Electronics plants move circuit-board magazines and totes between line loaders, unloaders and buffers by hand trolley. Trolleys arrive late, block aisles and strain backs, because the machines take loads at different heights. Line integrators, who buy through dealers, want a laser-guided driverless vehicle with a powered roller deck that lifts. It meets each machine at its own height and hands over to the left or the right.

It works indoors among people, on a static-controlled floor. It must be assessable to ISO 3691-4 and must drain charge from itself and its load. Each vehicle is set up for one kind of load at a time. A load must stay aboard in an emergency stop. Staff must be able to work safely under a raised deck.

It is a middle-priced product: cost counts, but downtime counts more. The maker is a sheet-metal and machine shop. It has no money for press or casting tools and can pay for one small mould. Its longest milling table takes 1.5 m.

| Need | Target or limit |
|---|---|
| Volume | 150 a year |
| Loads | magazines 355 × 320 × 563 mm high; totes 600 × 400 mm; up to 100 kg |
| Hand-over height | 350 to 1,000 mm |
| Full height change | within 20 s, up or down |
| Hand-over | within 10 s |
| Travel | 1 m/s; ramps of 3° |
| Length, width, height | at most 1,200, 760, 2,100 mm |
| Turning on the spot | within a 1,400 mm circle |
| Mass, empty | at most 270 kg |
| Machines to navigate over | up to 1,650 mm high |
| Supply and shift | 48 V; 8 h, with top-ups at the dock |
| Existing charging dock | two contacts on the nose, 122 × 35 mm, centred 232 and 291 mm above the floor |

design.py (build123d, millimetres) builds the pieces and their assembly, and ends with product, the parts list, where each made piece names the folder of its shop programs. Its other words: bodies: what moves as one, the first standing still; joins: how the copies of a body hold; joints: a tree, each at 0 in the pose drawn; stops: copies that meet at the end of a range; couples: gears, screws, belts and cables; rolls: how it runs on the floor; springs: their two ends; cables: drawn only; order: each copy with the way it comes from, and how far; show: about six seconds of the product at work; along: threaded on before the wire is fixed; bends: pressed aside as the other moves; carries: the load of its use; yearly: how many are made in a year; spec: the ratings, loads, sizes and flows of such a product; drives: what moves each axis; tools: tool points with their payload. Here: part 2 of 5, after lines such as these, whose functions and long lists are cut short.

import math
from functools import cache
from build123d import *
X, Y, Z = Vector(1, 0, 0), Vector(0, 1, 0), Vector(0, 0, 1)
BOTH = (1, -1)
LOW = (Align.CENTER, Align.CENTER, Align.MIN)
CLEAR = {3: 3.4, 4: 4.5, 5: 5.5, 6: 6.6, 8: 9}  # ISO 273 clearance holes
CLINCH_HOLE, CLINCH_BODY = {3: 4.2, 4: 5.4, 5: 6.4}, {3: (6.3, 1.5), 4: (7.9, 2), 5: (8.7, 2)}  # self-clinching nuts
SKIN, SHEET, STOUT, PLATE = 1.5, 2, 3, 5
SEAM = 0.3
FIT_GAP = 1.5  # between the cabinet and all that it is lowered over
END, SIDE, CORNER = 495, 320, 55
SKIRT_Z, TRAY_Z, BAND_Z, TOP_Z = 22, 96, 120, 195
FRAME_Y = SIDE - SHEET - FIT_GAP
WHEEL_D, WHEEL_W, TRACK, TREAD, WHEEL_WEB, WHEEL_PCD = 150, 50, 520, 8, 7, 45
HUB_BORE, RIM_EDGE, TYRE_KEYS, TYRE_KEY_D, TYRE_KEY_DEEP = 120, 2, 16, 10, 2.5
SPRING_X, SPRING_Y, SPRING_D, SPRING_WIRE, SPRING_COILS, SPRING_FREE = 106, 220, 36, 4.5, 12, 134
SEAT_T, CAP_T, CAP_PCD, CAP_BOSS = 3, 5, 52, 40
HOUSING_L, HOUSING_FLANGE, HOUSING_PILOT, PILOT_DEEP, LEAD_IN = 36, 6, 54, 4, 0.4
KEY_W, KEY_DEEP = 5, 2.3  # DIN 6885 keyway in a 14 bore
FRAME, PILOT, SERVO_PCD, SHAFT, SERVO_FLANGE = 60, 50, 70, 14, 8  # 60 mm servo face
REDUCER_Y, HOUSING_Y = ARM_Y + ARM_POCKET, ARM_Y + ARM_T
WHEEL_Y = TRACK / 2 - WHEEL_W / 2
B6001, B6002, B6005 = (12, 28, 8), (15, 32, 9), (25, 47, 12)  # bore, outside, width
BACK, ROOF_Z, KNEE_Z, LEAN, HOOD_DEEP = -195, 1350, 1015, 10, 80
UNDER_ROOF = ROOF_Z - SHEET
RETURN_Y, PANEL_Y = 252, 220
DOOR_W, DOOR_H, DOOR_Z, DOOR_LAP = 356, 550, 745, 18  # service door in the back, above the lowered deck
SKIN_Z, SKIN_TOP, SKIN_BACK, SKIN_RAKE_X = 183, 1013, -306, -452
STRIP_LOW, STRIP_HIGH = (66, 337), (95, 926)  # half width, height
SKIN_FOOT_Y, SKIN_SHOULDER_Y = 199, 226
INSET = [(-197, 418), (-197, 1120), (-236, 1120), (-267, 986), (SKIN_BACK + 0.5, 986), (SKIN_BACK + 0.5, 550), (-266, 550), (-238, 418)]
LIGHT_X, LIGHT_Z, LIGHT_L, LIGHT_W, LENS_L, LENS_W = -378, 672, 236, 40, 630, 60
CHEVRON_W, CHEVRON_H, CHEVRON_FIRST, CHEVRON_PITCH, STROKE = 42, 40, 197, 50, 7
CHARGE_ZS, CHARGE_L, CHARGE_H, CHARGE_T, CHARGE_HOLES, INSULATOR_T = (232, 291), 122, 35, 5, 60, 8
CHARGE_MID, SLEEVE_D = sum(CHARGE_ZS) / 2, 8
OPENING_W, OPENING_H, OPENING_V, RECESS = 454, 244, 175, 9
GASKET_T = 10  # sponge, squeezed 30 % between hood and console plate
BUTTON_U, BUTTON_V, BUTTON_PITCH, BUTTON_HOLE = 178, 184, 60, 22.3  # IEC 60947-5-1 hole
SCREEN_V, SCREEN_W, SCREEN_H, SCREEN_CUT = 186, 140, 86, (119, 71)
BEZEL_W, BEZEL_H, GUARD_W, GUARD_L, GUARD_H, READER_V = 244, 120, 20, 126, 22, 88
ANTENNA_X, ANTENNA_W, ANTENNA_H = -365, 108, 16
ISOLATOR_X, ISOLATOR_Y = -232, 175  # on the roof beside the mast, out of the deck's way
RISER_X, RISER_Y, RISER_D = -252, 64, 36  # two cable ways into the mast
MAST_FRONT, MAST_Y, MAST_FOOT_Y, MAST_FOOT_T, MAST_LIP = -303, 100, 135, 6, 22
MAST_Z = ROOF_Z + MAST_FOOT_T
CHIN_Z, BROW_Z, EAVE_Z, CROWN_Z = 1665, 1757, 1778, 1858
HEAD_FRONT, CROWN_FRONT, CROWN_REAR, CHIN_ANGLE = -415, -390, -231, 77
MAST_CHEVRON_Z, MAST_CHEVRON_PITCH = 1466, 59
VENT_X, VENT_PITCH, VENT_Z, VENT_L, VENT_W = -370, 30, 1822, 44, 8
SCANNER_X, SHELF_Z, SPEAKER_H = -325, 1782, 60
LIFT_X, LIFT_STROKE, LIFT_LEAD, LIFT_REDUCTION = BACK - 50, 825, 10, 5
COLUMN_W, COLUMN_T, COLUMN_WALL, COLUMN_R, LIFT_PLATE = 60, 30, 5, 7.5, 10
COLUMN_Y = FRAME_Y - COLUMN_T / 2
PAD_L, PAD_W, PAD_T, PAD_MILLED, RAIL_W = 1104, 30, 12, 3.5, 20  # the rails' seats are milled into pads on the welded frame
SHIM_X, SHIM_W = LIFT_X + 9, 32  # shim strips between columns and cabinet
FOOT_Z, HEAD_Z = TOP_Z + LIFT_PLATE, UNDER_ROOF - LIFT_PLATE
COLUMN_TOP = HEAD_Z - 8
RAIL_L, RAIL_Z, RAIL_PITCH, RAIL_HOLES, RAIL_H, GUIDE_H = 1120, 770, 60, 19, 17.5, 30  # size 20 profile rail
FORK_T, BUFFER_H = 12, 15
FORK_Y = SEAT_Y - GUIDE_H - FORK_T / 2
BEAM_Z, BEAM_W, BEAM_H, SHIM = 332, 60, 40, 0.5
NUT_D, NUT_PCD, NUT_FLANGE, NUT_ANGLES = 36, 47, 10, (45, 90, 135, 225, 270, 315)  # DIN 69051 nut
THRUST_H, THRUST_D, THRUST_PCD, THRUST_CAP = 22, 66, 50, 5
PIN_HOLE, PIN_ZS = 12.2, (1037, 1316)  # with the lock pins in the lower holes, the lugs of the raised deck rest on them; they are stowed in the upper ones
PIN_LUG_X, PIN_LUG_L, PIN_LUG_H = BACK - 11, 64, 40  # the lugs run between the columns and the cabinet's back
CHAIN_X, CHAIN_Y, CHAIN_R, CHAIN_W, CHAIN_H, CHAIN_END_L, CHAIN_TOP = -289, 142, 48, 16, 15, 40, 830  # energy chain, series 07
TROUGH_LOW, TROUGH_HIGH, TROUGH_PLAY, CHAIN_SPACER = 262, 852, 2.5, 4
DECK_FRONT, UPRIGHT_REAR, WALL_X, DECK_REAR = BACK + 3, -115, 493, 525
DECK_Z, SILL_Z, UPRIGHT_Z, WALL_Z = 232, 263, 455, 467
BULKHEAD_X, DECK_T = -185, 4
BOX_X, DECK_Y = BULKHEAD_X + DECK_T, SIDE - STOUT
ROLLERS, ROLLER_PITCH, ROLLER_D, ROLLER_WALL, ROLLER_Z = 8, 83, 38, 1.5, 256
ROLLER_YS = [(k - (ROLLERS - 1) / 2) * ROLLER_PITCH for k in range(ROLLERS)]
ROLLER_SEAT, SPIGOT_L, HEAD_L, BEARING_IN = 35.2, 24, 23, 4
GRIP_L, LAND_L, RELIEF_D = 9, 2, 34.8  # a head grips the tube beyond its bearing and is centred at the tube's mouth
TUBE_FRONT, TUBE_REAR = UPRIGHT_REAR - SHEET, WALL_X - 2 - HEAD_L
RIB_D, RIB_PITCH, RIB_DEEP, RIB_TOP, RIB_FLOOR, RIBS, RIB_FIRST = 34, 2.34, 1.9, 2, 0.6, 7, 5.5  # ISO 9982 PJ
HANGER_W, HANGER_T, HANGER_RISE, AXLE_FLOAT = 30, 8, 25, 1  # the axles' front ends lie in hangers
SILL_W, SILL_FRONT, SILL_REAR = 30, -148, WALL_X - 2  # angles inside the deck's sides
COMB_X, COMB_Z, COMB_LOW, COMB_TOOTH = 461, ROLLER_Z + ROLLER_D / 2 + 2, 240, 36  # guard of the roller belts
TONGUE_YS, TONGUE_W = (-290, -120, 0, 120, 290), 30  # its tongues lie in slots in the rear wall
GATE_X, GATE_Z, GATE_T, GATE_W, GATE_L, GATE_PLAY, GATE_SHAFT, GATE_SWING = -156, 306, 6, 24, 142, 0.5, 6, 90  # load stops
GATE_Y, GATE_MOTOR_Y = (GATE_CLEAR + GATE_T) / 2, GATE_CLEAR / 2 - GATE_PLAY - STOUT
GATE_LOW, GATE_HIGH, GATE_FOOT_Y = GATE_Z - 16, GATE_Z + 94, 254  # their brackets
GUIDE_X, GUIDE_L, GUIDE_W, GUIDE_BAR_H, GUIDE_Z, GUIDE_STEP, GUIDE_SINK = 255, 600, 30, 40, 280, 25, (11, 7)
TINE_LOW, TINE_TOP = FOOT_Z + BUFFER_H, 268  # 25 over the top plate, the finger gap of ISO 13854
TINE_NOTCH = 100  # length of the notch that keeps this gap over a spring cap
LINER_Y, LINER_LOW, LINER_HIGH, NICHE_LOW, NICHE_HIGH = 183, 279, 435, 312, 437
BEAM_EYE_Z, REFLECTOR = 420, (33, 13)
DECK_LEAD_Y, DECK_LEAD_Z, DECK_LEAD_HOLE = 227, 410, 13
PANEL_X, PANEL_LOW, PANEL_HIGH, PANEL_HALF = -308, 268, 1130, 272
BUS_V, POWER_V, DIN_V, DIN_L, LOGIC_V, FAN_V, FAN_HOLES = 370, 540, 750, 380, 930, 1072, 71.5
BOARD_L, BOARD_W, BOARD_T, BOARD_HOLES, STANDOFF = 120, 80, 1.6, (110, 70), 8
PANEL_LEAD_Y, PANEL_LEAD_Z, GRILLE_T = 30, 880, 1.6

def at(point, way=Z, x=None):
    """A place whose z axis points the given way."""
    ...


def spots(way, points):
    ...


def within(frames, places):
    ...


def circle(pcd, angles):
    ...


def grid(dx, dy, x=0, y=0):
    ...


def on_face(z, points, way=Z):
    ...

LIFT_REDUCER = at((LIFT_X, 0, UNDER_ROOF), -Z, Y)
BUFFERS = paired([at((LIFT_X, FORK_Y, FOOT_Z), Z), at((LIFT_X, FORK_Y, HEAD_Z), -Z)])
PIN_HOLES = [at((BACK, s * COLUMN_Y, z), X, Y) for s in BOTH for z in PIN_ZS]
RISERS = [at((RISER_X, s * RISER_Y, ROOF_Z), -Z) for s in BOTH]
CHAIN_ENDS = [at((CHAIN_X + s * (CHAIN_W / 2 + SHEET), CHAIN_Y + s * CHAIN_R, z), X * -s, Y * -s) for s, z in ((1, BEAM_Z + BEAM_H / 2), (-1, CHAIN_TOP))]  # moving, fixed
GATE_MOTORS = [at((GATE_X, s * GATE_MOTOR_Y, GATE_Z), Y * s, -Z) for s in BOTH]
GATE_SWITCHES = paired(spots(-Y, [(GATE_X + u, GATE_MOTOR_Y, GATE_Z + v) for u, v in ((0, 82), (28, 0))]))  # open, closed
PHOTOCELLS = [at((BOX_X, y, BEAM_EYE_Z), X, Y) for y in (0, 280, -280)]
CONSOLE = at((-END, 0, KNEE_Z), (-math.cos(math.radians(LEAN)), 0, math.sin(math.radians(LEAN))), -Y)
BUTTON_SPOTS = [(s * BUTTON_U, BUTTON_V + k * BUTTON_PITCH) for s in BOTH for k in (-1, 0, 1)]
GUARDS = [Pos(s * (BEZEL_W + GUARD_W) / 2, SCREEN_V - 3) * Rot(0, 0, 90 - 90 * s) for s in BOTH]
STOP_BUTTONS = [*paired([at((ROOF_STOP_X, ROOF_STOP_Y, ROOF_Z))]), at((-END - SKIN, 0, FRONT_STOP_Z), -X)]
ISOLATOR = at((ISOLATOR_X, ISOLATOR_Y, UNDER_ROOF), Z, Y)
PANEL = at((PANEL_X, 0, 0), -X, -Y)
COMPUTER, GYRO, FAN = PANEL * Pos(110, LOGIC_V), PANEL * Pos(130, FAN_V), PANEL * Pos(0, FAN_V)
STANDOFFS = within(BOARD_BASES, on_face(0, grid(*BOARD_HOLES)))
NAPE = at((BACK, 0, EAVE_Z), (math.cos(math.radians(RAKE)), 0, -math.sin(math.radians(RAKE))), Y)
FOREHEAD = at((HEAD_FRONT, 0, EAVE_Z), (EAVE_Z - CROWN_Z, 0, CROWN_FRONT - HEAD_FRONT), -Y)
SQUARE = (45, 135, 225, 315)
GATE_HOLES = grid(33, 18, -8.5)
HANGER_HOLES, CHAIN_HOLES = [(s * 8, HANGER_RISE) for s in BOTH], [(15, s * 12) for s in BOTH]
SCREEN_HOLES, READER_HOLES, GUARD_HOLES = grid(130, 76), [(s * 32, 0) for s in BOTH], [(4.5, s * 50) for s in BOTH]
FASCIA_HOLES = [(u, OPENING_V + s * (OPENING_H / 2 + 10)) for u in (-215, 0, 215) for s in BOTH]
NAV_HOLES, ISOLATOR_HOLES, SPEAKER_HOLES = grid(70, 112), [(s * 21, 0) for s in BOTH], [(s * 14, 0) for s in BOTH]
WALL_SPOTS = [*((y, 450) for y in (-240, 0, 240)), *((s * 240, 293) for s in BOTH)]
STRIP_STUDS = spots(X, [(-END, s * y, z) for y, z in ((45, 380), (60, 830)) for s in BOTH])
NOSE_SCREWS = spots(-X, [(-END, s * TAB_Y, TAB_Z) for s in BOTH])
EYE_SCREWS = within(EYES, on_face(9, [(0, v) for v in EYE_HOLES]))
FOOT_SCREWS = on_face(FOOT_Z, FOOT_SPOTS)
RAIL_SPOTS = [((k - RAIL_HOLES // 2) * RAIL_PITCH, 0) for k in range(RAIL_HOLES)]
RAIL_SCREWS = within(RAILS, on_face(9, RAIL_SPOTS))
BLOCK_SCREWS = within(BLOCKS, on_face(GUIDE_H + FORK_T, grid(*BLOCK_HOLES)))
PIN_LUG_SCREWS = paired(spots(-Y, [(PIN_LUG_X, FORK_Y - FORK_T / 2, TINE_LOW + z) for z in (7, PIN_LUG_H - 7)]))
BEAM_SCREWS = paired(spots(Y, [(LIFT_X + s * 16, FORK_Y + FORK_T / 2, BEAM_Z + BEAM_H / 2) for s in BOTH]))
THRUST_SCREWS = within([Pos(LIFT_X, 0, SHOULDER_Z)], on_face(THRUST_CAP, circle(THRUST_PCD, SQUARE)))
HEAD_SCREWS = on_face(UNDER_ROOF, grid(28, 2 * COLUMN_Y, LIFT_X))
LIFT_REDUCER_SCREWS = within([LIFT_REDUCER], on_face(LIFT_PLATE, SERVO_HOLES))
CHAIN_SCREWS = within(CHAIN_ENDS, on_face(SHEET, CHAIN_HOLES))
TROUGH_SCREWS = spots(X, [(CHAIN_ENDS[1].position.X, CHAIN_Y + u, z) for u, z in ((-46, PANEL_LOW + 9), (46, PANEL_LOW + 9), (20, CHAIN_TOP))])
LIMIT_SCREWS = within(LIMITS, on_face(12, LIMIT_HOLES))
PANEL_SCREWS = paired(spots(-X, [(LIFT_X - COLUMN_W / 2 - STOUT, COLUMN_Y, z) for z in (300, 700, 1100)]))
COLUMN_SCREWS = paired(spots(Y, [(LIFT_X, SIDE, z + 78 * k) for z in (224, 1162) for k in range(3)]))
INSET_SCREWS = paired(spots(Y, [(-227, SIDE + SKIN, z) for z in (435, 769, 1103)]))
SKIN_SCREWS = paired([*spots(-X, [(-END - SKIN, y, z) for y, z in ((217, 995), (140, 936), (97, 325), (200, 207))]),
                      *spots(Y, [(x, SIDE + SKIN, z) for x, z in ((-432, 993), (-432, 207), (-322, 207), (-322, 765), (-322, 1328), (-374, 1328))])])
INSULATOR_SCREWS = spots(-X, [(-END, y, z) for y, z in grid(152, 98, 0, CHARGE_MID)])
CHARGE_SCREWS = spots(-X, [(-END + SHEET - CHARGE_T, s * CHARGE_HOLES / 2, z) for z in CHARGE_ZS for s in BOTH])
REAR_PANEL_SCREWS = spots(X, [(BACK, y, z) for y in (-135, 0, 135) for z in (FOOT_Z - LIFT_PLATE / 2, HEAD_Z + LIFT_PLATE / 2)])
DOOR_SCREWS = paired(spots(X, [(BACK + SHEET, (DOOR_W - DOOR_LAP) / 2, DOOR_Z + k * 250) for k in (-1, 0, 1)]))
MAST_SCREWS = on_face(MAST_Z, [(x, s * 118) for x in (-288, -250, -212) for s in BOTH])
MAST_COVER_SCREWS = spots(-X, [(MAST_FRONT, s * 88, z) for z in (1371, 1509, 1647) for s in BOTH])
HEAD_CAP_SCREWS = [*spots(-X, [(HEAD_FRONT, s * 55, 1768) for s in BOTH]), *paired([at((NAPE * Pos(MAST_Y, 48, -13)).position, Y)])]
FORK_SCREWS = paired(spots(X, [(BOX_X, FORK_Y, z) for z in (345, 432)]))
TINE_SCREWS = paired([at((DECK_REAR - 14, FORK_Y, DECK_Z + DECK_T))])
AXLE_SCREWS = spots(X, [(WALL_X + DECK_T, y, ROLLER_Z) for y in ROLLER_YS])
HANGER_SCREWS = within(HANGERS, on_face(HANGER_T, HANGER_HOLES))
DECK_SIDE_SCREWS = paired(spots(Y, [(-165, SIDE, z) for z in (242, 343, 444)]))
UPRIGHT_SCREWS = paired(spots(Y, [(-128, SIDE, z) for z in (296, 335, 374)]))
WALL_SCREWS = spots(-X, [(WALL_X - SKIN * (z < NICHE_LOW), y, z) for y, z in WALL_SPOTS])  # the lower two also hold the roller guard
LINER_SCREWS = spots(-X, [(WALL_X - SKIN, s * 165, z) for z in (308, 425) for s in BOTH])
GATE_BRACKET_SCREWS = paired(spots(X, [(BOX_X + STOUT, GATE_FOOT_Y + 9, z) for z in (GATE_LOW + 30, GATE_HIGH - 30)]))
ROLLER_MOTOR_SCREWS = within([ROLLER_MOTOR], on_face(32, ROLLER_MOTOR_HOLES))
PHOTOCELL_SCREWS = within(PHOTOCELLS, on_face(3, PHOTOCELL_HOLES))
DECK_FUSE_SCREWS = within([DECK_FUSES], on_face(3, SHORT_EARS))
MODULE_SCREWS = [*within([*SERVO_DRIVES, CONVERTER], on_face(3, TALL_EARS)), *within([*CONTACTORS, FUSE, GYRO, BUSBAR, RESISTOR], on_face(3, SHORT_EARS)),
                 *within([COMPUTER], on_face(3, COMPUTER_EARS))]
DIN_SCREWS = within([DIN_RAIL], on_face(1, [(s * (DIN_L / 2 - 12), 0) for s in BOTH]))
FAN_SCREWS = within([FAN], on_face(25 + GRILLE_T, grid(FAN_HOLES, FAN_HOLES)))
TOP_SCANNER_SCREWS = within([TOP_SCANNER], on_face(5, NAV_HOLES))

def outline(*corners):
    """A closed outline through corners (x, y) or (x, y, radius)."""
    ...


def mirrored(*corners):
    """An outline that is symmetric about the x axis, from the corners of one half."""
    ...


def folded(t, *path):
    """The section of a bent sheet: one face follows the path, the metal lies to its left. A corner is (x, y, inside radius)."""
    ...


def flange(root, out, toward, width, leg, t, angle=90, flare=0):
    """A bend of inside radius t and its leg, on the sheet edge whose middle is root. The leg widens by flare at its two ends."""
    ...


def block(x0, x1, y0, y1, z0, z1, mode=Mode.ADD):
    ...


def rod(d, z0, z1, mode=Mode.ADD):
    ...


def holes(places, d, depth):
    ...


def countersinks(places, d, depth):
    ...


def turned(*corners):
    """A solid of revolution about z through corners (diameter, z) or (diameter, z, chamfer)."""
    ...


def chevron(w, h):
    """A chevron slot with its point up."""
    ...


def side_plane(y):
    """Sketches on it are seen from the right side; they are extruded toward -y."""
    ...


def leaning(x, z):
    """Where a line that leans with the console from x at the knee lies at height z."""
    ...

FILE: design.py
AXLE_FACE = WHEEL_Y + WHEEL_W - WHEEL_WEB - HOUSING_Y
AXLE_THREAD, AXLE_PITCH, AXLE_RELIEF = (-12, -1), 1.5, (22.7, 3)  # M25 x 1.5 for the bearing nut; diameter and width of its relief


def make_wheel_axle():
    d, (start, end), (root, width) = B6005[0], AXLE_THREAD, AXLE_RELIEF
    with BuildPart() as axle:
        add(turned((SHAFT, start, 0.5), (d, start, 1), (d, end), (root, end), (root, end + width), (d, end + width), (d, HOUSING_L), (31, HOUSING_L), (31, HOUSING_L + 1), (59, HOUSING_L + 1, 0.5), (59, AXLE_FACE, 0.5),
                   (29.97, AXLE_FACE), (29.97, AXLE_FACE + 5, 0.5), (SHAFT, AXLE_FACE + 5, 0.5)))
        block(0, SHAFT / 2 + KEY_DEEP, -KEY_W / 2, KEY_W / 2, start, AXLE_FACE + 6, Mode.SUBTRACT)
        holes(on_face(AXLE_FACE, circle(WHEEL_PCD, SQUARE)), 6, 9.5)
    return axle.part


def make_axle_spacer():  # as long as the housing's shoulder, so that the nut clamps the inner rings and not the balls
    bore, length = B6005[0] + 0.2, HOUSING_L - 2 * B6005[2]
    with BuildPart() as spacer:
        add(turned((bore, 0, 0.5), (31, 0, 0.3), (31, length, 0.3), (bore, length, 0.5)))
    return spacer.part


RIM_D = WHEEL_D - 2 * TREAD
RIM_KEYS = [Rot(0, 0, k * 360 / TYRE_KEYS) * at((RIM_D / 2, 0, WHEEL_W / 2), X) for k in range(TYRE_KEYS)]


def make_wheel_hub():  # the tyre fills the blind holes in the rim, which key it both ways
    web = WHEEL_W - WHEEL_WEB
    with BuildPart() as hub:
        add(turned((HUB_BORE, 0, 1), (RIM_D, 0), (RIM_D, WHEEL_W), (30, WHEEL_W, 0.5), (30, web), (HUB_BORE, web)))
        holes(on_face(WHEEL_W, circle(WHEEL_PCD, SQUARE)), CLEAR[6], WHEEL_WEB + 1)
        holes(RIM_KEYS, TYRE_KEY_D, TYRE_KEY_DEEP)
    return hub.part


def make_tyre():  # the rim stands out on both sides, and centres the hub in the mould
    low, high = RIM_EDGE, WHEEL_W - RIM_EDGE
    with BuildPart() as tyre:
        with BuildSketch(Plane.XZ):
            add(outline((RIM_D / 2, low), (WHEEL_D / 2, low, 3), (WHEEL_D / 2, high, 3), (RIM_D / 2, high)))
        revolve(axis=Axis.Z)
        with Locations(*RIM_KEYS):
            Cylinder(TYRE_KEY_D / 2, 2 * TYRE_KEY_DEEP)
    return tyre.part


# ---------------------------------------------------------------- Lift

LIFT_FRONT, LIFT_REAR = LIFT_X - 62, BACK - SHEET


def lift_plate(half):
    """The outline of foot and head plate. The rear panel lies on its middle; its ends stay clear of the cabinet's returns."""
    relieved = LIFT_REAR - FIT_GAP - 1
    return mirrored((LIFT_FRONT, half, 6), (relieved, half, 6), (relieved, PANEL_Y + 10), (LIFT_REAR, PANEL_Y))


def make_lift_foot():
    with BuildPart() as foot:
        with BuildSketch(Plane.XY.offset(TOP_Z)):
            add(lift_plate(FRAME_Y))
        extrude(amount=LIFT_PLATE)
        holes([Pos(LIFT_X, 0, FOOT_Z)], 40.3, 11)
        holes(FOOT_SCREWS, CLEAR[8], 11)
        holes(THRUST_SCREWS, 6, 40)
        holes(BUFFERS[::2], 6, 11)
        holes(REAR_PANEL_SCREWS[::2], 5, 15)
    return foot.part


def make_column(side):
    mine = lambda places: [p for p in places if p.position.Y * side > 0]
    with BuildPart() as column:
        with BuildSketch(Plane.XY.offset(FOOT_Z)):
            with Locations((LIFT_X, side * COLUMN_Y)):
                RectangleRounded(COLUMN_W, COLUMN_T, COLUMN_R)
                RectangleRounded(COLUMN_W - 2 * COLUMN_WALL, COLUMN_T - 2 * COLUMN_WALL, COLUMN_R - COLUMN_WALL, mode=Mode.SUBTRACT)
        extrude(amount=COLUMN_TOP - FOOT_Z)
        holes(mine(RAIL_SCREWS), 5, 24)
        holes(mine(COLUMN_SCREWS + PANEL_SCREWS), 5, 10)
        holes(mine(INSET_SCREWS), 4, 13)
        holes(mine(PIN_HOLES), PIN_HOLE, DETENT_PIN_GRIP + 1)
        if side > 0:
            holes(LIMIT_SCREWS, 3, 18)
    return column.part


def make_left_column():
    return make_column(1)


def make_right_column():
    return make_column(-1)


def make_rail_pad():  # seat and ledge of both pads are milled in one set-up after welding; the rail is pushed against the ledge
    with BuildPart() as pad:
        block(-PAD_L / 2, PAD_L / 2, PAD_MILLED - PAD_T, PAD_MILLED, -PAD_W / 2, PAD_W / 2)
        block(-PAD_L / 2, PAD_L / 2, 0, PAD_MILLED, -RAIL_W / 2, PAD_W / 2, Mode.SUBTRACT)
        holes(spots(Y, [(u, 0, 0) for u, _ in RAIL_SPOTS]), 5, PAD_T)
    return pad.part


def make_column_shim():  # slid down through its notch in the roof; its thickness is picked to fill the gap to the cabinet
    with BuildPart() as shim:
        with BuildSketch(Plane.XZ):
            with Locations((SHIM_X, FOOT_Z)):
                Rectangle(SHIM_W, ROOF_Z - FOOT_Z, align=(Align.CENTER, Align.MIN))
        extrude(amount=FIT_GAP / 2, both=True)
        holes([Pos(0, -SIDE, 0) * p for p in COLUMN_SCREWS[:6] + INSET_SCREWS[:3]], CLEAR[6], STOUT)
    return shim.part


def make_column_cap():  # its threads place the screw's upper support, so they are made after welding, in line with the rails' seats
    with BuildPart() as cap:
        with BuildSketch():
            RectangleRounded(COLUMN_W - 3, COLUMN_T - 3, 5)
        extrude(amount=HEAD_Z - COLUMN_TOP)
        holes(on_face(0, [(p.position.X - LIFT_X, 0) for p in HEAD_SCREWS[::2]]), 8, 9)
    return cap.part


def make_head_plate():
    with BuildPart() as plate:
        with BuildSketch(Plane.XY.offset(HEAD_Z)):
            add(lift_plate(FRAME_Y - 0.5))
            with Locations((ISOLATOR_X + 20, ISOLATOR_Y)):  # room for the isolator
                RectangleRounded(96, 58, 3, mode=Mode.SUBTRACT)
        extrude(amount=LIFT_PLATE)
        holes(RISERS, RISER_D, 13)
        holes([LIFT_REDUCER], PILOT, 11)
        holes(LIFT_REDUCER_SCREWS, CLEAR[5], 11)
        countersinks(HEAD_SCREWS, 8, 11)
        holes(MAST_SCREWS, 8, 20)
        holes(BUFFERS[1::2], 6, 11)
        holes(REAR_PANEL_SCREWS[1::2], 5, 15)
    return plate.part


def make_thrust_housing():
    _, seat, width = B6002
    with BuildPart() as housing:
        add(turned((27, -4), (40, -4, 0.5), (40, 0), (THRUST_D, 0, 0.5), (THRUST_D, THRUST_H, 0.5), (seat, THRUST_H, 0.5), (seat, THRUST_H - 2 * width), (27, THRUST_H - 2 * width)))
        holes(on_face(0, circle(THRUST_PCD, SQUARE)), CLEAR[6], THRUST_H + 1)
    return housing.part


def make_thrust_cap():
    with BuildPart() as cap:
        rod(THRUST_D, 0, THRUST_CAP)
        rod(26, 0, THRUST_CAP, Mode.SUBTRACT)
        holes(on_face(0, circle(THRUST_PCD, SQUARE)), CLEAR[6], THRUST_CAP + 1)
    return cap.part


def make_lift_beam():
    half = FORK_Y - FORK_T / 2 - SHIM
    with BuildPart() as beam:
        Box(BEAM_W, 2 * half, BEAM_H, align=LOW)
        rod(NUT_D + 0.5, 0, BEAM_H, Mode.SUBTRACT)
        holes(on_face(0, circle(NUT_PCD, NUT_ANGLES)), 6, 18)
        holes([Pos(-LIFT_X, 0, -BEAM_Z) * p for p in BEAM_SCREWS], 8, FORK_T + 23)
        holes([Pos(-LIFT_X, 0, -BEAM_Z) * p for p in CHAIN_SCREWS[:2]], 4, 20)
    return beam.part


def make_beam_shim():  # its thickness is picked to suit the measured gauge of the rails
    with BuildPart() as shim:
        with BuildSketch():
            RectangleRounded(BEAM_W, BEAM_H, 2)
        extrude(amount=SHIM / 2, both=True)
        holes(on_face(0, [(p.position.X - LIFT_X, 0) for p in BEAM_SCREWS[:2]]), CLEAR[8], 1)
    return shim.part


def make_chain_trough():
    floor, half = CHAIN_ENDS[1].position.X, CHAIN_R + CHAIN_H / 2 + TROUGH_PLAY
    brim = CHAIN_X + CHAIN_W / 2
    with BuildPart() as trough:
        with BuildSketch(Plane.XY.offset(TROUGH_LOW)):
            add(folded(SHEET, (brim, CHAIN_Y - half), (floor, CHAIN_Y - half, SHEET), (floor, CHAIN_Y + half, SHEET), (brim, CHAIN_Y + half)))
        extrude(amount=TROUGH_HIGH - TROUGH_LOW)
        holes(TROUGH_SCREWS + CHAIN_SCREWS[2:], CLEAR[4], 5)
    return trough.part


def make_fork():
    centred = lambda places: [Pos(0, -FORK_Y, 0) * p for p in places if p.position.Y > 0]
    front, top = LIFT_X - BEAM_W / 2, HEAD_Z - BUFFER_H - LIFT_STROKE
    start, stop, over = SPRING_X - TINE_NOTCH / 2, SPRING_X + TINE_NOTCH / 2, TINE_LOW + CAP_T
    with BuildPart() as fork:
        with BuildSketch(Plane.XZ):
            add(outline((front, TINE_LOW, 5), (start, TINE_LOW, 1), (start, over, 3), (stop, over, 3), (stop, TINE_LOW, 1), (DECK_REAR - 3, TINE_LOW, 3), (DECK_REAR - 3, DECK_Z), (460, DECK_Z, 10), (420, TINE_TOP, 10),
                        (-145, TINE_TOP, 30), (BULKHEAD_X, 305), (BULKHEAD_X, 448, 3), (LIFT_X + 30, 448, 8), (LIFT_X + 30, top, 5), (front, top, 5)))
        extrude(amount=FORK_T / 2, both=True)
        holes(centred(BLOCK_SCREWS), CLEAR[5], FORK_T + 1)
        holes(centred(BEAM_SCREWS), CLEAR[8], FORK_T + 1)
        holes(centred(FORK_SCREWS), 6, DECK_T + 13)
        holes(centred(TINE_SCREWS), 6, 30)
        holes(centred(PIN_LUG_SCREWS), CLEAR[6], FORK_T + 1)
        holes([Pos(GUIDE_X + k * GUIDE_STEP, 0, TINE_TOP) for k in range(-4, 6)], 6, 15)  # settings of the lane's width
    return fork.part


def make_pin_lug():
    root = FORK_Y + FORK_T / 2
    with BuildPart() as lug:
        with BuildSketch(Plane.YZ.offset(PIN_LUG_X)):
            add(outline((root, TINE_LOW), (root, TINE_LOW + PIN_LUG_H), (root + 30, TINE_LOW + PIN_LUG_H, 10), (root + PIN_LUG_L, TINE_LOW + PIN_LUG_H / 2, 5), (root + PIN_LUG_L, TINE_LOW, 3)))
        extrude(amount=FORK_T / 2, both=True)
        holes(PIN_LUG_SCREWS[:2], 6, FORK_T + 17)
    return lug.part


# ---------------------------------------------------------------- Deck

def make_deck_front():
    with BuildPart() as front:
        with BuildSketch(Plane.XY.offset(DECK_Z)):
            add(folded(DECK_T, (-152, DECK_Y), (BULKHEAD_X, DECK_Y, DECK_T), (BULKHEAD_X, -DECK_Y, DECK_T), (-152, -DECK_Y)))
        extrude(amount=UPRIGHT_Z - SHEET - DECK_Z)
        with BuildSketch(Plane.YZ.offset(BULKHEAD_X)):
            with Locations(*[(s * FORK_Y, DECK_Z) for s in BOTH]):
                RectangleRounded(FORK_T + 2, 152, 2)
            with Locations((DECK_LEAD_Y, DECK_LEAD_Z)):
                Circle(DECK_LEAD_HOLE / 2)
        extrude(amount=DECK_T, mode=Mode.SUBTRACT)
        holes(FORK_SCREWS, CLEAR[6], 5)
        holes(HANGER_SCREWS + GATE_BRACKET_SCREWS, 5, 13)  # all that it carries is screwed on from the rollers' side
        holes(ROLLER_MOTOR_SCREWS, 4, 37)
        holes(DECK_SIDE_SCREWS + DECK_FUSE_SCREWS, 4, 8)
        holes(STANDOFFS[4:] + PHOTOCELL_SCREWS, 3, 8)
    return front.part


def make_deck_side():
    with BuildPart() as side:
        with BuildSketch(Plane.XZ):
            add(outline((DECK_FRONT, DECK_Z, 2), (DECK_REAR, DECK_Z, 2), (DECK_REAR, WALL_Z, 2), (WALL_X, WALL_Z, 1), (WALL_X, SILL_Z, 2), (UPRIGHT_REAR, SILL_Z, 2),
                        (UPRIGHT_REAR, UPRIGHT_Z - 1, 2), (DECK_FRONT, UPRIGHT_Z - 1, 2)))
        extrude(amount=STOUT / 2, both=True)
        holes([Pos(0, -SIDE, 0) * p for p in DECK_SIDE_SCREWS[:3] + UPRIGHT_SCREWS[:3]], CLEAR[4], STOUT)
    return side.part


def make_sill_angle():  # carries a safety edge, and leaves 4.5 to the outer roller
    with BuildPart() as sill:
        with BuildSketch():
            Polygon((0, 0), (SILL_W, 0), (SILL_W, STOUT), (STOUT, STOUT), (STOUT, SILL_W), (0, SILL_W), align=None)
        extrude(amount=SILL_REAR - SILL_FRONT)
    return sill.part


def make_deck_rear():
    with BuildPart() as rear:
        with BuildSketch(side_plane(0)):
            add(folded(DECK_T, (WALL_X, WALL_Z - SHEET), (WALL_X, DECK_Z, DECK_T), (DECK_REAR - 3, DECK_Z)))
        extrude(amount=DECK_Y, both=True)
        with BuildSketch(Plane.YZ.offset(WALL_X)):
            with Locations(*[(s * DECK_Y, (NICHE_LOW + NICHE_HIGH) / 2) for s in BOTH]):
                RectangleRounded(2 * (DECK_Y - LINER_Y), NICHE_HIGH - NICHE_LOW, 3)
            with Locations((0, 362)):
                RectangleRounded(290, 76, 10)
            with Locations(*[(y, COMB_Z) for y in TONGUE_YS]):
                RectangleRounded(TONGUE_W + 3, DECK_T + 1, 1, align=(Align.CENTER, Align.MIN))
        extrude(amount=DECK_T, mode=Mode.SUBTRACT)
        holes(AXLE_SCREWS, CLEAR[8], 5)
        holes(WALL_SCREWS + TINE_SCREWS, CLEAR[6], 6)
        holes(LINER_SCREWS, 4, 7)
    return rear.part


def make_wall_cover():
    with BuildPart() as cover:
        with BuildSketch(side_plane(0)):
            add(folded(SHEET, (DECK_REAR, DECK_Z), (DECK_REAR, WALL_Z, SHEET), (WALL_X, WALL_Z)))
        extrude(amount=DECK_Y - SEAM, both=True)
    return cover.part


def make_wall_liner():
    with BuildPart() as liner:
        with BuildSketch(Plane.YZ.offset(WALL_X)):
            with Locations((0, (LINER_LOW + LINER_HIGH) / 2)):
                RectangleRounded(2 * LINER_Y, LINER_HIGH - LINER_LOW, 2)
            with Locations((0, BEAM_EYE_Z)):
                RectangleRounded(*REFLECTOR, 1, mode=Mode.SUBTRACT)
        extrude(amount=-SKIN)
        holes(LINER_SCREWS, CLEAR[4], 2)
    return liner.part


def make_roller_guard():  # covers the belts; its teeth close the gaps between the rollers
    front, rear, half = COMB_X + 2 * SKIN, WALL_X - 2 * SKIN, DECK_Y - 1
    with BuildPart() as guard:
        block(front, rear - 2, -half, half, COMB_Z, COMB_Z + SKIN)
        for y in ROLLER_YS[1:]:
            add(flange((front, y - ROLLER_PITCH / 2, COMB_Z), -X, -Z, COMB_TOOTH, COMB_Z - SKIN - COMB_LOW, SKIN))
        for y in TONGUE_YS:
            block(front, WALL_X + DECK_T, y - TONGUE_W / 2, y + TONGUE_W / 2, COMB_Z, COMB_Z + SKIN)
        for y, z in WALL_SPOTS[3:]:
            block(front, rear, y - 15, y + 15, COMB_Z, COMB_Z + SKIN)
            add(flange((rear, y, COMB_Z + SKIN), X, Z, 30, z + 10 - COMB_Z - 2 * SKIN, SKIN))
        holes(WALL_SCREWS[3:], CLEAR[6], 2)
    return guard.part


def make_upright_cover():
    low, top, half, inner = GUIDE_Z + 2, UPRIGHT_Z - 2 * SHEET, DECK_Y - 2 * SHEET, UPRIGHT_REAR - SHEET
    with BuildPart() as cover:
        with BuildSketch(Plane.YZ.offset(inner)):
            with Locations((0, low)):
                Rectangle(2 * half, top - low, align=(Align.CENTER, Align.MIN))
            with Locations(*[(p.position.Y, p.position.Z) for p in PHOTOCELLS]):
                Circle(7, mode=Mode.SUBTRACT)
            with Locations(*[(s * GATE_Y, GATE_Z - GATE_W / 2) for s in BOTH]):  # a closed load stop lies on its slot's floor and bears on its side
                Rectangle(GATE_T + 2 * GATE_PLAY, GATE_L + 9, align=(Align.CENTER, Align.MIN), mode=Mode.SUBTRACT)
        extrude(amount=SHEET)
        add(flange((inner, 0, top), Z, -X, 2 * half, inner - BULKHEAD_X, SHEET))
        for s in BOTH:
            add(flange((inner, s * half, (low + top) / 2 - 1), Y * s, -X, top - low - 2, 20, SHEET))
        holes(UPRIGHT_SCREWS, CLINCH_HOLE[4], 6)
    return cover.part


def make_roller_tube():
    length, bore = TUBE_REAR - TUBE_FRONT, ROLLER_D - 2 * ROLLER_WALL
    with BuildPart() as tube:
        add(turned((ROLLER_SEAT, 0, 0.3), (ROLLER_D, 0), (ROLLER_D, length), (ROLLER_SEAT, length, 0.3), (ROLLER_SEAT, length - SPIGOT_L - 2), (bore, length - SPIGOT_L - 2),
                   (bore, SPIGOT_L + 2), (ROLLER_SEAT, SPIGOT_L + 2)))
    return tube.part


def rib_grooves():
    """The corners of the vee grooves of a ribbed pulley, from low z to high."""
    floor = RIB_D - 2 * RIB_DEEP
    return [(d, RIB_FIRST + k * RIB_PITCH + u / 2) for k in range(RIBS) for d, u in ((RIB_D, -RIB_TOP), (floor, -RIB_FLOOR), (floor, RIB_FLOOR), (RIB_D, RIB_TOP))]


def make_roller_head():  # the spigot is knurled at its tip and relieved over the bearing, which lies between this shoulder and the axle's
    seat, lead, spigot, mouth = B6001[1] - 0.08, B6001[1] + 0.4, ROLLER_SEAT + 0.1, -BEARING_IN - B6001[2] - 1
    with BuildPart() as head:
        add(turned((lead, -SPIGOT_L, 0.5), (spigot, -SPIGOT_L, 0.8), (spigot, GRIP_L - SPIGOT_L), (RELIEF_D, GRIP_L - SPIGOT_L), (RELIEF_D, -LAND_L), (ROLLER_SEAT, -LAND_L), (ROLLER_SEAT, 0),
                   (ROLLER_D, 0), (ROLLER_D, 2, 0.3), (RIB_D, 2), *rib_grooves(), (RIB_D, HEAD_L, 0.5),
                   (20, HEAD_L), (20, -BEARING_IN), (seat, -BEARING_IN), (seat, mouth), (lead, mouth - 1)))
    return head.part


AXLE_D, AXLE_TAP, AXLE_CENTRE, AXLE_FRONT = 14, 17, 5, BOX_X + AXLE_FLOAT
AXLE_JOURNALS = (TUBE_FRONT - AXLE_FRONT + BEARING_IN + B6001[2], WALL_X - TUBE_REAR + BEARING_IN + B6001[2])


def make_roller_axle():
    d, length = B6001[0] - 0.02, WALL_X - AXLE_FRONT
    front, rear = AXLE_JOURNALS[0], length - AXLE_JOURNALS[1]
    with BuildPart() as axle:
        add(turned((0, AXLE_CENTRE / 2), (AXLE_CENTRE, 0), (d, 0, 0.5), (d, front), (AXLE_D, front), (AXLE_D, rear), (d, rear), (d, length, 0.5), (0, length)))
        holes([Pos(0, 0, length)], 8, AXLE_TAP)
    return axle.part


def make_axle_hanger():  # its screws lie above the rollers, so that a roller lifts out with the deck in place
    with BuildPart() as hanger:
        with BuildSketch():
            add(outline((-HANGER_W / 2, -15, 10), (HANGER_W / 2, -15, 10), (HANGER_W / 2, HANGER_RISE + 8, 3), (-HANGER_W / 2, HANGER_RISE + 8, 3)))
        extrude(amount=HANGER_T)
        holes([Pos(0, 0)], B6001[0] + 0.2, HANGER_T + 1)
        holes(on_face(0, HANGER_HOLES), CLEAR[5], HANGER_T + 1)
    return hanger.part


PULLEY_HUB, PULLEY_BORE = HEAD_L + 8, 10


def make_motor_pulley():
    with BuildPart() as pulley:
        add(turned((PULLEY_BORE, 2), (RIB_D, 2, 0.5), *rib_grooves(), (RIB_D, HEAD_L, 0.5), (22, HEAD_L), (22, PULLEY_HUB, 0.5), (PULLEY_BORE, PULLEY_HUB, 0.5)))
        holes([at((11, 0, HEAD_L + 4), X)], 4, 11)
    return pulley.part


def make_stop_arm():  # it stands inside the upright, and swings down across the end of the lane
    r = GATE_W / 2
    with BuildPart() as arm:
        with BuildSketch(Plane.XZ):
            add(outline((-r, -r, 8), (r, -r, 8), (r, GATE_L, 8), (-r, GATE_L, 8)))
        extrude(amount=GATE_T / 2, both=True)
        holes([at((0, 0, 0), Y)], GATE_SHAFT, GATE_T)
        holes([Pos(0, 0, -r)], 3, r)
    return arm.part


@cache
def make_left_stop_bracket():  # the arm's hub bears on its outer face, so a load's push never reaches the motor
    face = GATE_MOTOR_Y + STOUT
    with BuildPart() as bracket:
        with BuildSketch(Plane.XY.offset(GATE_LOW)):
            add(folded(STOUT, (GATE_X + 36, face), (BOX_X, face, STOUT), (BOX_X, GATE_FOOT_Y)))
        extrude(amount=GATE_HIGH - GATE_LOW)
        holes(GATE_MOTORS[:1], 11, STOUT + 1)
        countersinks(within(GATE_MOTORS[:1], on_face(STOUT, GATE_HOLES)), 3, STOUT + 1)
        holes(GATE_SWITCHES[:2], 8, STOUT + 1)  # M8 x 1
        holes(GATE_BRACKET_SCREWS[:2], CLEAR[5], STOUT + 1)
    return bracket.part


def make_right_stop_bracket():
    with BuildPart() as bracket:
        add(make_left_stop_bracket())
        mirror(about=Plane.XZ, mode=Mode.REPLACE)
    return bracket.part


def make_guide_bar():
    with BuildPart() as bar:
        Box(GUIDE_W, GUIDE_L, GUIDE_BAR_H, align=LOW)
        with Locations(*[(0, s * FORK_Y, GUIDE_BAR_H) for s in BOTH]):
            CounterBoreHole(CLEAR[6] / 2, GUIDE_SINK[0] / 2, GUIDE_SINK[1])
    return bar.part


# ---------------------------------------------------------------- Cabinet

def make_cabinet_shell():
    r, seam = CORNER - SHEET, -END + HOOD_DEEP / math.cos(math.radians(LEAN))
    with BuildPart() as shell:
        with BuildSketch(Plane.XY.offset(BAND_Z)):
            add(folded(SHEET, (BACK, RETURN_Y), (BACK, SIDE, SHEET), (-END, SIDE, r), (-END, -SIDE, r), (BACK, -SIDE, SHEET), (BACK, -RETURN_Y)))
        extrude(amount=UNDER_ROOF - BAND_Z)
        with BuildSketch(Plane.XZ):  # room for the hood, for the chassis and for the side lights
            Polygon((-END, KNEE_Z), (seam, KNEE_Z), (leaning(seam, UNDER_ROOF), UNDER_ROOF), (-END, UNDER_ROOF), align=None)
            with Locations((BACK, BAND_Z)):
                Rectangle(4 * SHEET, 2 * (TOP_Z + 1 - BAND_Z))
            with Locations((LIGHT_X, LIGHT_Z)):
                RectangleRounded(LENS_W + 10, LENS_L + 10, 6)
        extrude(amount=SIDE, both=True, mode=Mode.SUBTRACT)
        with BuildSketch(Plane.YZ.offset(-END)):
            with Locations(*[(0, z) for z in CHARGE_ZS]):
                RectangleRounded(CHARGE_L + 6, CHARGE_H + 6, 3)
            for s in BOTH:  # service openings behind the skins
                add(outline(*[(s * y, z, 15) for y, z in ((82, 365), (252, 365), (252, 975), (215, 975), (104, 895))][::s]))
        extrude(amount=SHEET, mode=Mode.SUBTRACT)
        holes(SKIN_SCREWS, CLINCH_HOLE[4], 4)
        holes(INSET_SCREWS + INSULATOR_SCREWS, CLEAR[4], 4)
        holes(NOSE_SCREWS + COLUMN_SCREWS, CLEAR[5], 3)
        holes(STRIP_STUDS, CLEAR[6], 3)
        holes(EYE_SCREWS[1::2], CLEAR[8], 12)
        holes(STOP_BUTTONS[2:], BUTTON_HOLE, 4)
        holes(PIN_HOLES, DETENT_PIN_D + 2, 3)
    return shell.part


def make_hood():
    r = CORNER - SHEET
    with BuildPart() as hood:
        with BuildSketch(Plane(CONSOLE * Pos(0, -30, 0) * Rot(-90, 0, 0))):
            add(folded(SHEET, (-SIDE, HOOD_DEEP), (-SIDE, 0, r), (SIDE, 0, r), (SIDE, HOOD_DEEP)))
        extrude(amount=400)
        block(-END - 10, BACK, -SIDE - 1, SIDE + 1, KNEE_Z + SEAM, UNDER_ROOF - SEAM / 2, Mode.INTERSECT)  # with gaps for the welds
        with BuildSketch(Plane(CONSOLE)):
            with Locations((0, OPENING_V)):
                RectangleRounded(OPENING_W, OPENING_H, 2)
        extrude(amount=-SHEET, mode=Mode.SUBTRACT)
        holes(SKIN_SCREWS, CLINCH_HOLE[4], 4)
    return hood.part


def make_roof():
    with BuildPart() as roof:
        with BuildSketch(Plane.XY.offset(UNDER_ROOF)):
            add(mirrored((leaning(-END, UNDER_ROOF), SIDE, CORNER), (BACK, SIDE, 2 * SHEET)))
            with Locations((LIFT_X, 0)):  # the lift's drive stands up into the mast
                RectangleRounded(FRAME + 8, FRAME + 8, 5, mode=Mode.SUBTRACT)
            with Locations(*[(SHIM_X, s * SIDE) for s in BOTH]):  # notches for the column shims
                Rectangle(SHIM_W + 2, 2 * (SIDE - FRAME_Y + SEAM), mode=Mode.SUBTRACT)
        extrude(amount=SHEET)
        holes(RISERS, RISER_D, 3)
        holes([ISOLATOR], 29, 3)
        holes(within([ISOLATOR], on_face(0, ISOLATOR_HOLES)), CLEAR[4], 3)
        holes(STOP_BUTTONS[:2], BUTTON_HOLE, 3)
        holes([Pos(ANTENNA_X, 0, ROOF_Z)], 16.5, 3)
        holes(MAST_SCREWS, CLEAR[8], 9)
    return roof.part

@cache
def make_left_skin():
    front, side = -END - SKIN, SIDE + SKIN
    with BuildPart() as skin:
        with BuildSketch(Plane.XY.offset(SKIN_Z)):
            add(folded(SKIN, (SKIN_BACK, side), (front, side, CORNER), (front, STRIP_LOW[0] - 5)))
        extrude(amount=UNDER_ROOF - SKIN_Z)
        with BuildSketch(Plane.XZ):  # the edge that follows the hood
            add(outline((front - 1, SKIN_TOP), (SKIN_RAKE_X, SKIN_TOP, 12), (leaning(SKIN_RAKE_X, ROOF_Z), ROOF_Z), (front - 1, ROOF_Z)))
        extrude(amount=-side, mode=Mode.SUBTRACT)
        with BuildSketch(Plane.YZ.offset(front)):  # the edge toward the front strip
            add(outline((0, SKIN_Z), (SKIN_FOOT_Y, SKIN_Z), STRIP_LOW, STRIP_HIGH, (SKIN_SHOULDER_Y, SKIN_TOP), (0, SKIN_TOP)))
        extrude(amount=SKIN, mode=Mode.SUBTRACT)
        corners = skin.edges().filter_by(Axis.X).filter_by(lambda e: e.length < 2 * SKIN)
        fillet(corners.filter_by(lambda e: e.center().Z in (SKIN_Z, SKIN_TOP)), 20)
        with BuildSketch(side_plane(side)):  # windows of the side light
            with Locations((LIGHT_X, LIGHT_Z)):
                SlotOverall(LIGHT_L, LIGHT_W, rotation=90)
                for s in BOTH:
                    with Locations(*[Pos(0, s * (CHEVRON_FIRST - CHEVRON_H / 2 + k * CHEVRON_PITCH)) * Rot(0, 0, 90 - 90 * s) for k in range(3)]):
                        add(chevron(CHEVRON_W + 4, CHEVRON_H + 6))
        extrude(amount=SKIN, mode=Mode.SUBTRACT)
        holes(SKIN_SCREWS, CLEAR[4], 2)
    return skin.part


def make_right_skin():
    with BuildPart() as skin:
        add(make_left_skin())
        mirror(about=Plane.XZ, mode=Mode.REPLACE)
    return skin.part


def make_front_strip():
    with BuildPart() as strip:
        with BuildSketch(Plane.YZ.offset(-END)):
            add(outline(*[(s * (y - 0.5), z, 1) for s, (y, z) in ((1, STRIP_LOW), (1, STRIP_HIGH), (-1, STRIP_HIGH), (-1, STRIP_LOW))]))
        extrude(amount=-SKIN)
        holes(STOP_BUTTONS[2:], BUTTON_HOLE, 2)
    return strip.part


def make_side_inset():
    with BuildPart() as inset:
        with BuildSketch(Plane.XZ):
            add(outline(*[(x, z, 1.5) for x, z in INSET]))
        extrude(amount=SKIN / 2, both=True)
        holes([Pos(0, -SIDE, 0) * p for p in INSET_SCREWS[:3]], CLEAR[4], 3)
    return inset.part


def make_side_lens():
    with BuildPart() as lens:
        with BuildSketch():
            RectangleRounded(LENS_L, LENS_W, 5)
        extrude(amount=STOUT)
    return lens.part


def make_charging_plate():
    with BuildPart() as plate:
        with BuildSketch():
            RectangleRounded(CHARGE_L, CHARGE_H, 2)
        extrude(amount=CHARGE_T)
        countersinks(on_face(CHARGE_T, [(s * CHARGE_HOLES / 2, 0) for s in BOTH]), 5, CHARGE_T + 1)
    return plate.part


def make_charging_insulator():
    with BuildPart() as insulator:
        with BuildSketch(Plane.YZ.offset(-END + SHEET)):
            with Locations((0, CHARGE_MID)):
                RectangleRounded(174, 120, 6)
        extrude(amount=INSULATOR_T)
        holes(CHARGE_SCREWS, SLEEVE_D + 0.2, 15)
        holes(INSULATOR_SCREWS, 4, 11)
    return insulator.part


def make_console_gasket():
    with BuildPart() as gasket:
        with BuildSketch():
            with Locations((0, OPENING_V)):
                RectangleRounded(OPENING_W + 40, OPENING_H + 44, 6)
                RectangleRounded(OPENING_W + 1, OPENING_H + 1, 2, mode=Mode.SUBTRACT)
        extrude(amount=GASKET_T / 2, both=True)
        holes(on_face(0, FASCIA_HOLES), 8.5, GASKET_T)
    return gasket.part


def make_console_plate():
    with BuildPart() as plate:
        with BuildSketch():
            with Locations((0, OPENING_V)):
                RectangleRounded(OPENING_W + 40, OPENING_H + 44, 6)
            with Locations((0, SCREEN_V)):
                RectangleRounded(*SCREEN_CUT, 1, mode=Mode.SUBTRACT)
        extrude(amount=-SHEET)
        holes(on_face(0, BUTTON_SPOTS), BUTTON_HOLE, 3)
        holes([Pos(0, READER_V)], 14, 3)
        holes(on_face(0, FASCIA_HOLES), CLEAR[4], 3)
        holes(within(GUARDS, on_face(0, GUARD_HOLES)), 4.2, 3)
        holes(within([Pos(0, SCREEN_V)], on_face(0, SCREEN_HOLES)) + within([Pos(0, READER_V)], on_face(0, READER_HOLES)), CLEAR[3], 3)
    return plate.part


def make_screen_bezel():
    with BuildPart() as bezel:
        with BuildSketch():
            RectangleRounded(BEZEL_W - 1, BEZEL_H, 2)
            RectangleRounded(*SCREEN_CUT, 1, mode=Mode.SUBTRACT)
        extrude(amount=STOUT)
        holes(on_face(0, SCREEN_HOLES), CLEAR[3], 4)
    return bezel.part


def make_screen_rail():
    with BuildPart() as rail:
        Box(GUARD_W, GUARD_L, GUARD_H, align=LOW)
        fillet(rail.edges().group_by(Axis.Z)[-1].filter_by(Axis.Y).sort_by(Axis.X)[-1], 8)
        fillet(rail.edges().group_by(Axis.Z)[-1].filter_by(Axis.Y).sort_by(Axis.X)[0], 2)
        with BuildSketch(Plane.YZ.offset(-GUARD_W / 2)):
            with Locations((0, 10)):
                RectangleRounded(GUARD_L - 12, 13, 3)
        extrude(amount=9, mode=Mode.SUBTRACT)
        holes(on_face(0, GUARD_HOLES), 2.8, 13)
    return rail.part


def vents():
    with BuildSketch() as slots:
        with GridLocations(90, 16, 3, 6):
            SlotOverall(70, 6)
    return slots.sketch


def make_rear_panel():
    low, inner = TOP_Z + 0.5, BACK - SHEET
    with BuildPart() as panel:
        with BuildSketch(Plane.YZ.offset(inner)):
            with Locations((0, low)):
                Rectangle(2 * (PANEL_Y - 2 * SHEET), UNDER_ROOF - 0.5 - low, align=(Align.CENTER, Align.MIN))
            with Locations((0, FAN_V + 10)):
                add(vents(), mode=Mode.SUBTRACT)
            with Locations((0, DOOR_Z)):
                RectangleRounded(DOOR_W - 2 * DOOR_LAP, DOOR_H - 2 * DOOR_LAP, 10, mode=Mode.SUBTRACT)
        extrude(amount=SHEET)
        for s in BOTH:
            add(flange((inner, s * (PANEL_Y - 2 * SHEET), RAIL_Z + 3), Y * s, -X, RAIL_L - 10, 10, SHEET))
        holes(REAR_PANEL_SCREWS, CLEAR[5], 3)
        holes(DOOR_SCREWS, CLINCH_HOLE[4], 5)
    return panel.part


def make_service_door():  # the way to ball screw, nut and energy chain
    with BuildPart() as door:
        with BuildSketch(Plane.YZ.offset(BACK)):
            with Locations((0, DOOR_Z)):
                RectangleRounded(DOOR_W, DOOR_H, 6)
            with Locations((0, POWER_V + 10)):
                add(vents(), mode=Mode.SUBTRACT)
        extrude(amount=SHEET)
        holes(DOOR_SCREWS, CLEAR[4], 3)
    return door.part


def make_electrical_plate():
    foot = LIFT_X - COLUMN_W / 2 - STOUT
    with BuildPart() as plate:
        with BuildSketch(Plane.XY.offset(PANEL_LOW)):
            add(folded(STOUT, (foot, SIDE - 8), (foot, PANEL_HALF, STOUT), (PANEL_X, PANEL_HALF, STOUT), (PANEL_X, -PANEL_HALF, STOUT), (foot, -PANEL_HALF, STOUT), (foot, 8 - SIDE)))
        extrude(amount=PANEL_HIGH - PANEL_LOW)
        with BuildSketch(Plane(FAN)):  # the fan's outlet, too narrow for a finger
            for v in range(-27, 28, 9):
                with Locations((0, v)):
                    SlotOverall(2 * round(math.sqrt(37 ** 2 - v ** 2)), 6)
        extrude(amount=-STOUT, mode=Mode.SUBTRACT)
        for s in BOTH:  # ways for the lock pins' tips
            block(foot, foot + STOUT, s * (COLUMN_Y - 10), s * SIDE, PIN_ZS[0] - 10, PIN_ZS[0] + 10, Mode.SUBTRACT)
        holes(PANEL_SCREWS, CLEAR[5], 4)
        holes(MODULE_SCREWS + DIN_SCREWS, CLINCH_HOLE[4], 8)
        holes(FAN_SCREWS, CLINCH_HOLE[4], 31)
        holes(STANDOFFS[:4], CLINCH_HOLE[3], 4)
        holes(TROUGH_SCREWS + CHAIN_SCREWS[2:], CLINCH_HOLE[4], 12)
        holes([PANEL * Pos(-PANEL_LEAD_Y, PANEL_LEAD_Z)], 16, 4)  # the deck's cable goes through here
    return plate.part


def make_control_board():
    with BuildPart() as board:
        with BuildSketch():
            Rectangle(BOARD_L, BOARD_W)
        extrude(amount=BOARD_T)
        holes(on_face(0, grid(*BOARD_HOLES)), 3.2, 2)
    return board.part


# ---------------------------------------------------------------- Mast and head

MAST_FACE = MAST_FRONT + SKIN


@cache
def make_left_mast_half():
    bend, inside = BACK - 2 * SHEET, MAST_Y - SHEET
    lip_x = MAST_FACE + 2 * SHEET
    with BuildPart() as mast:
        with BuildSketch(side_plane(MAST_Y)):
            add(outline((lip_x, MAST_Z), (bend, MAST_Z), (bend, EAVE_Z + 9), (CROWN_REAR, CROWN_Z, 4), (CROWN_FRONT, CROWN_Z, 4), (HEAD_FRONT, EAVE_Z, 4), (HEAD_FRONT, BROW_Z), (lip_x, BROW_Z, 1)))
            with Locations(*[((MAST_FRONT + BACK) / 2, MAST_CHEVRON_Z - 20 + k * MAST_CHEVRON_PITCH) for k in range(5)]):
                add(chevron(CHEVRON_W + 14, CHEVRON_H + 12), mode=Mode.SUBTRACT)
            with Locations(*[(VENT_X + k * VENT_PITCH, VENT_Z) for k in range(5)]):
                SlotOverall(VENT_L, VENT_W, rotation=90, mode=Mode.SUBTRACT)
        extrude(amount=SHEET)
        with BuildSketch(Plane.XY.offset(MAST_Z)):
            add(folded(SHEET, (BACK, 0), (BACK, MAST_Y, SHEET), (bend - 1, MAST_Y)))
        extrude(amount=EAVE_Z - 1 - MAST_Z)
        add(flange((lip_x, inside, (MAST_Z + BROW_Z - 3) / 2), -X, -Y, BROW_Z - 3 - MAST_Z, MAST_LIP - 2 * SHEET, SHEET))
        holes(MAST_COVER_SCREWS, CLINCH_HOLE[4], 5)
        holes(HEAD_CAP_SCREWS[2:], CLEAR[4], 3)
    return mast.part


def make_right_mast_half():
    with BuildPart() as mast:
        add(make_left_mast_half())
        mirror(about=Plane.XZ, mode=Mode.REPLACE)
    return mast.part


def make_mast_foot():
    with BuildPart() as foot:
        with BuildSketch(Plane.XY.offset(ROOF_Z)):
            add(mirrored((MAST_FRONT - 5, MAST_FOOT_Y, 6), (BACK, MAST_FOOT_Y, 6)))
            add(mirrored((MAST_FRONT + 8, MAST_Y - 14, 10), (BACK - 14, MAST_Y - 14, 10)), mode=Mode.SUBTRACT)
        extrude(amount=MAST_FOOT_T)
        with Locations(*MAST_SCREWS):
            Hole(CLEAR[8] / 2, MAST_FOOT_T + 1)
    return foot.part


def make_mast_cover():
    with BuildPart() as cover:
        with BuildSketch(Plane.YZ.offset(MAST_FRONT)):
            with Locations((0, (MAST_Z + CHIN_Z + 2) / 2)):
                RectangleRounded(2 * MAST_Y - 6, CHIN_Z - MAST_Z - 4, 2)
        extrude(amount=SKIN)
        holes(MAST_COVER_SCREWS, CLEAR[4], 2)
    return cover.part


def make_scanner_shelf():
    with BuildPart() as shelf:
        with BuildSketch(side_plane(0)):
            add(folded(STOUT, (SCANNER_X + 52, SHELF_Z), (HEAD_FRONT + SHEET, SHELF_Z, STOUT), (HEAD_FRONT + SHEET, BROW_Z + 4)))
        extrude(amount=MAST_Y - SHEET, both=True)
        holes(TOP_SCANNER_SCREWS, CLINCH_HOLE[5], 9)
        holes(HEAD_CAP_SCREWS[:2], CLINCH_HOLE[4], 6)
    return shelf.part


def make_head_cap():
    half, tab_v = MAST_Y - SHEET - SEAM, 48
    with BuildPart() as cap:
        with BuildSketch(side_plane(0)):
            add(folded(SHEET, (BACK, EAVE_Z), (CROWN_REAR, CROWN_Z, SHEET), (CROWN_FRONT, CROWN_Z, SHEET), (HEAD_FRONT, EAVE_Z, SHEET), (HEAD_FRONT, BROW_Z)))
        extrude(amount=half, both=True)
        with BuildSketch(Plane(NAPE)):  # reliefs beside the two tabs
            with Locations(*[(s * MAST_Y, tab_v) for s in BOTH]):
                Rectangle(6 * SHEET, 30)
        extrude(amount=-SHEET, mode=Mode.SUBTRACT)
        for s in BOTH:
            add(NAPE * flange((s * (MAST_Y - 3 * SHEET), tab_v, -SHEET), X * s, -Z, 24, 16, SHEET))
        with BuildSketch(Plane(FOREHEAD)):
            with Locations(*[(s * 31, 65) for s in BOTH]):
                RectangleRounded(28, 14, 1.5)
            with Locations(*[(s * 31, 26) for s in BOTH]):
                RectangleRounded(24, 16, 1.5)
        extrude(amount=-SHEET, mode=Mode.SUBTRACT)
        block(HEAD_FRONT, HEAD_FRONT + SHEET, -68, 68, BROW_Z, BROW_Z + 3, Mode.SUBTRACT)
        holes([Pos(SCANNER_X, 0, CROWN_Z)], 88, 3)
        holes(HEAD_CAP_SCREWS[:2], CLEAR[4], 3)
        holes(HEAD_CAP_SCREWS[2:], CLINCH_HOLE[4], 5)
    return cap.part
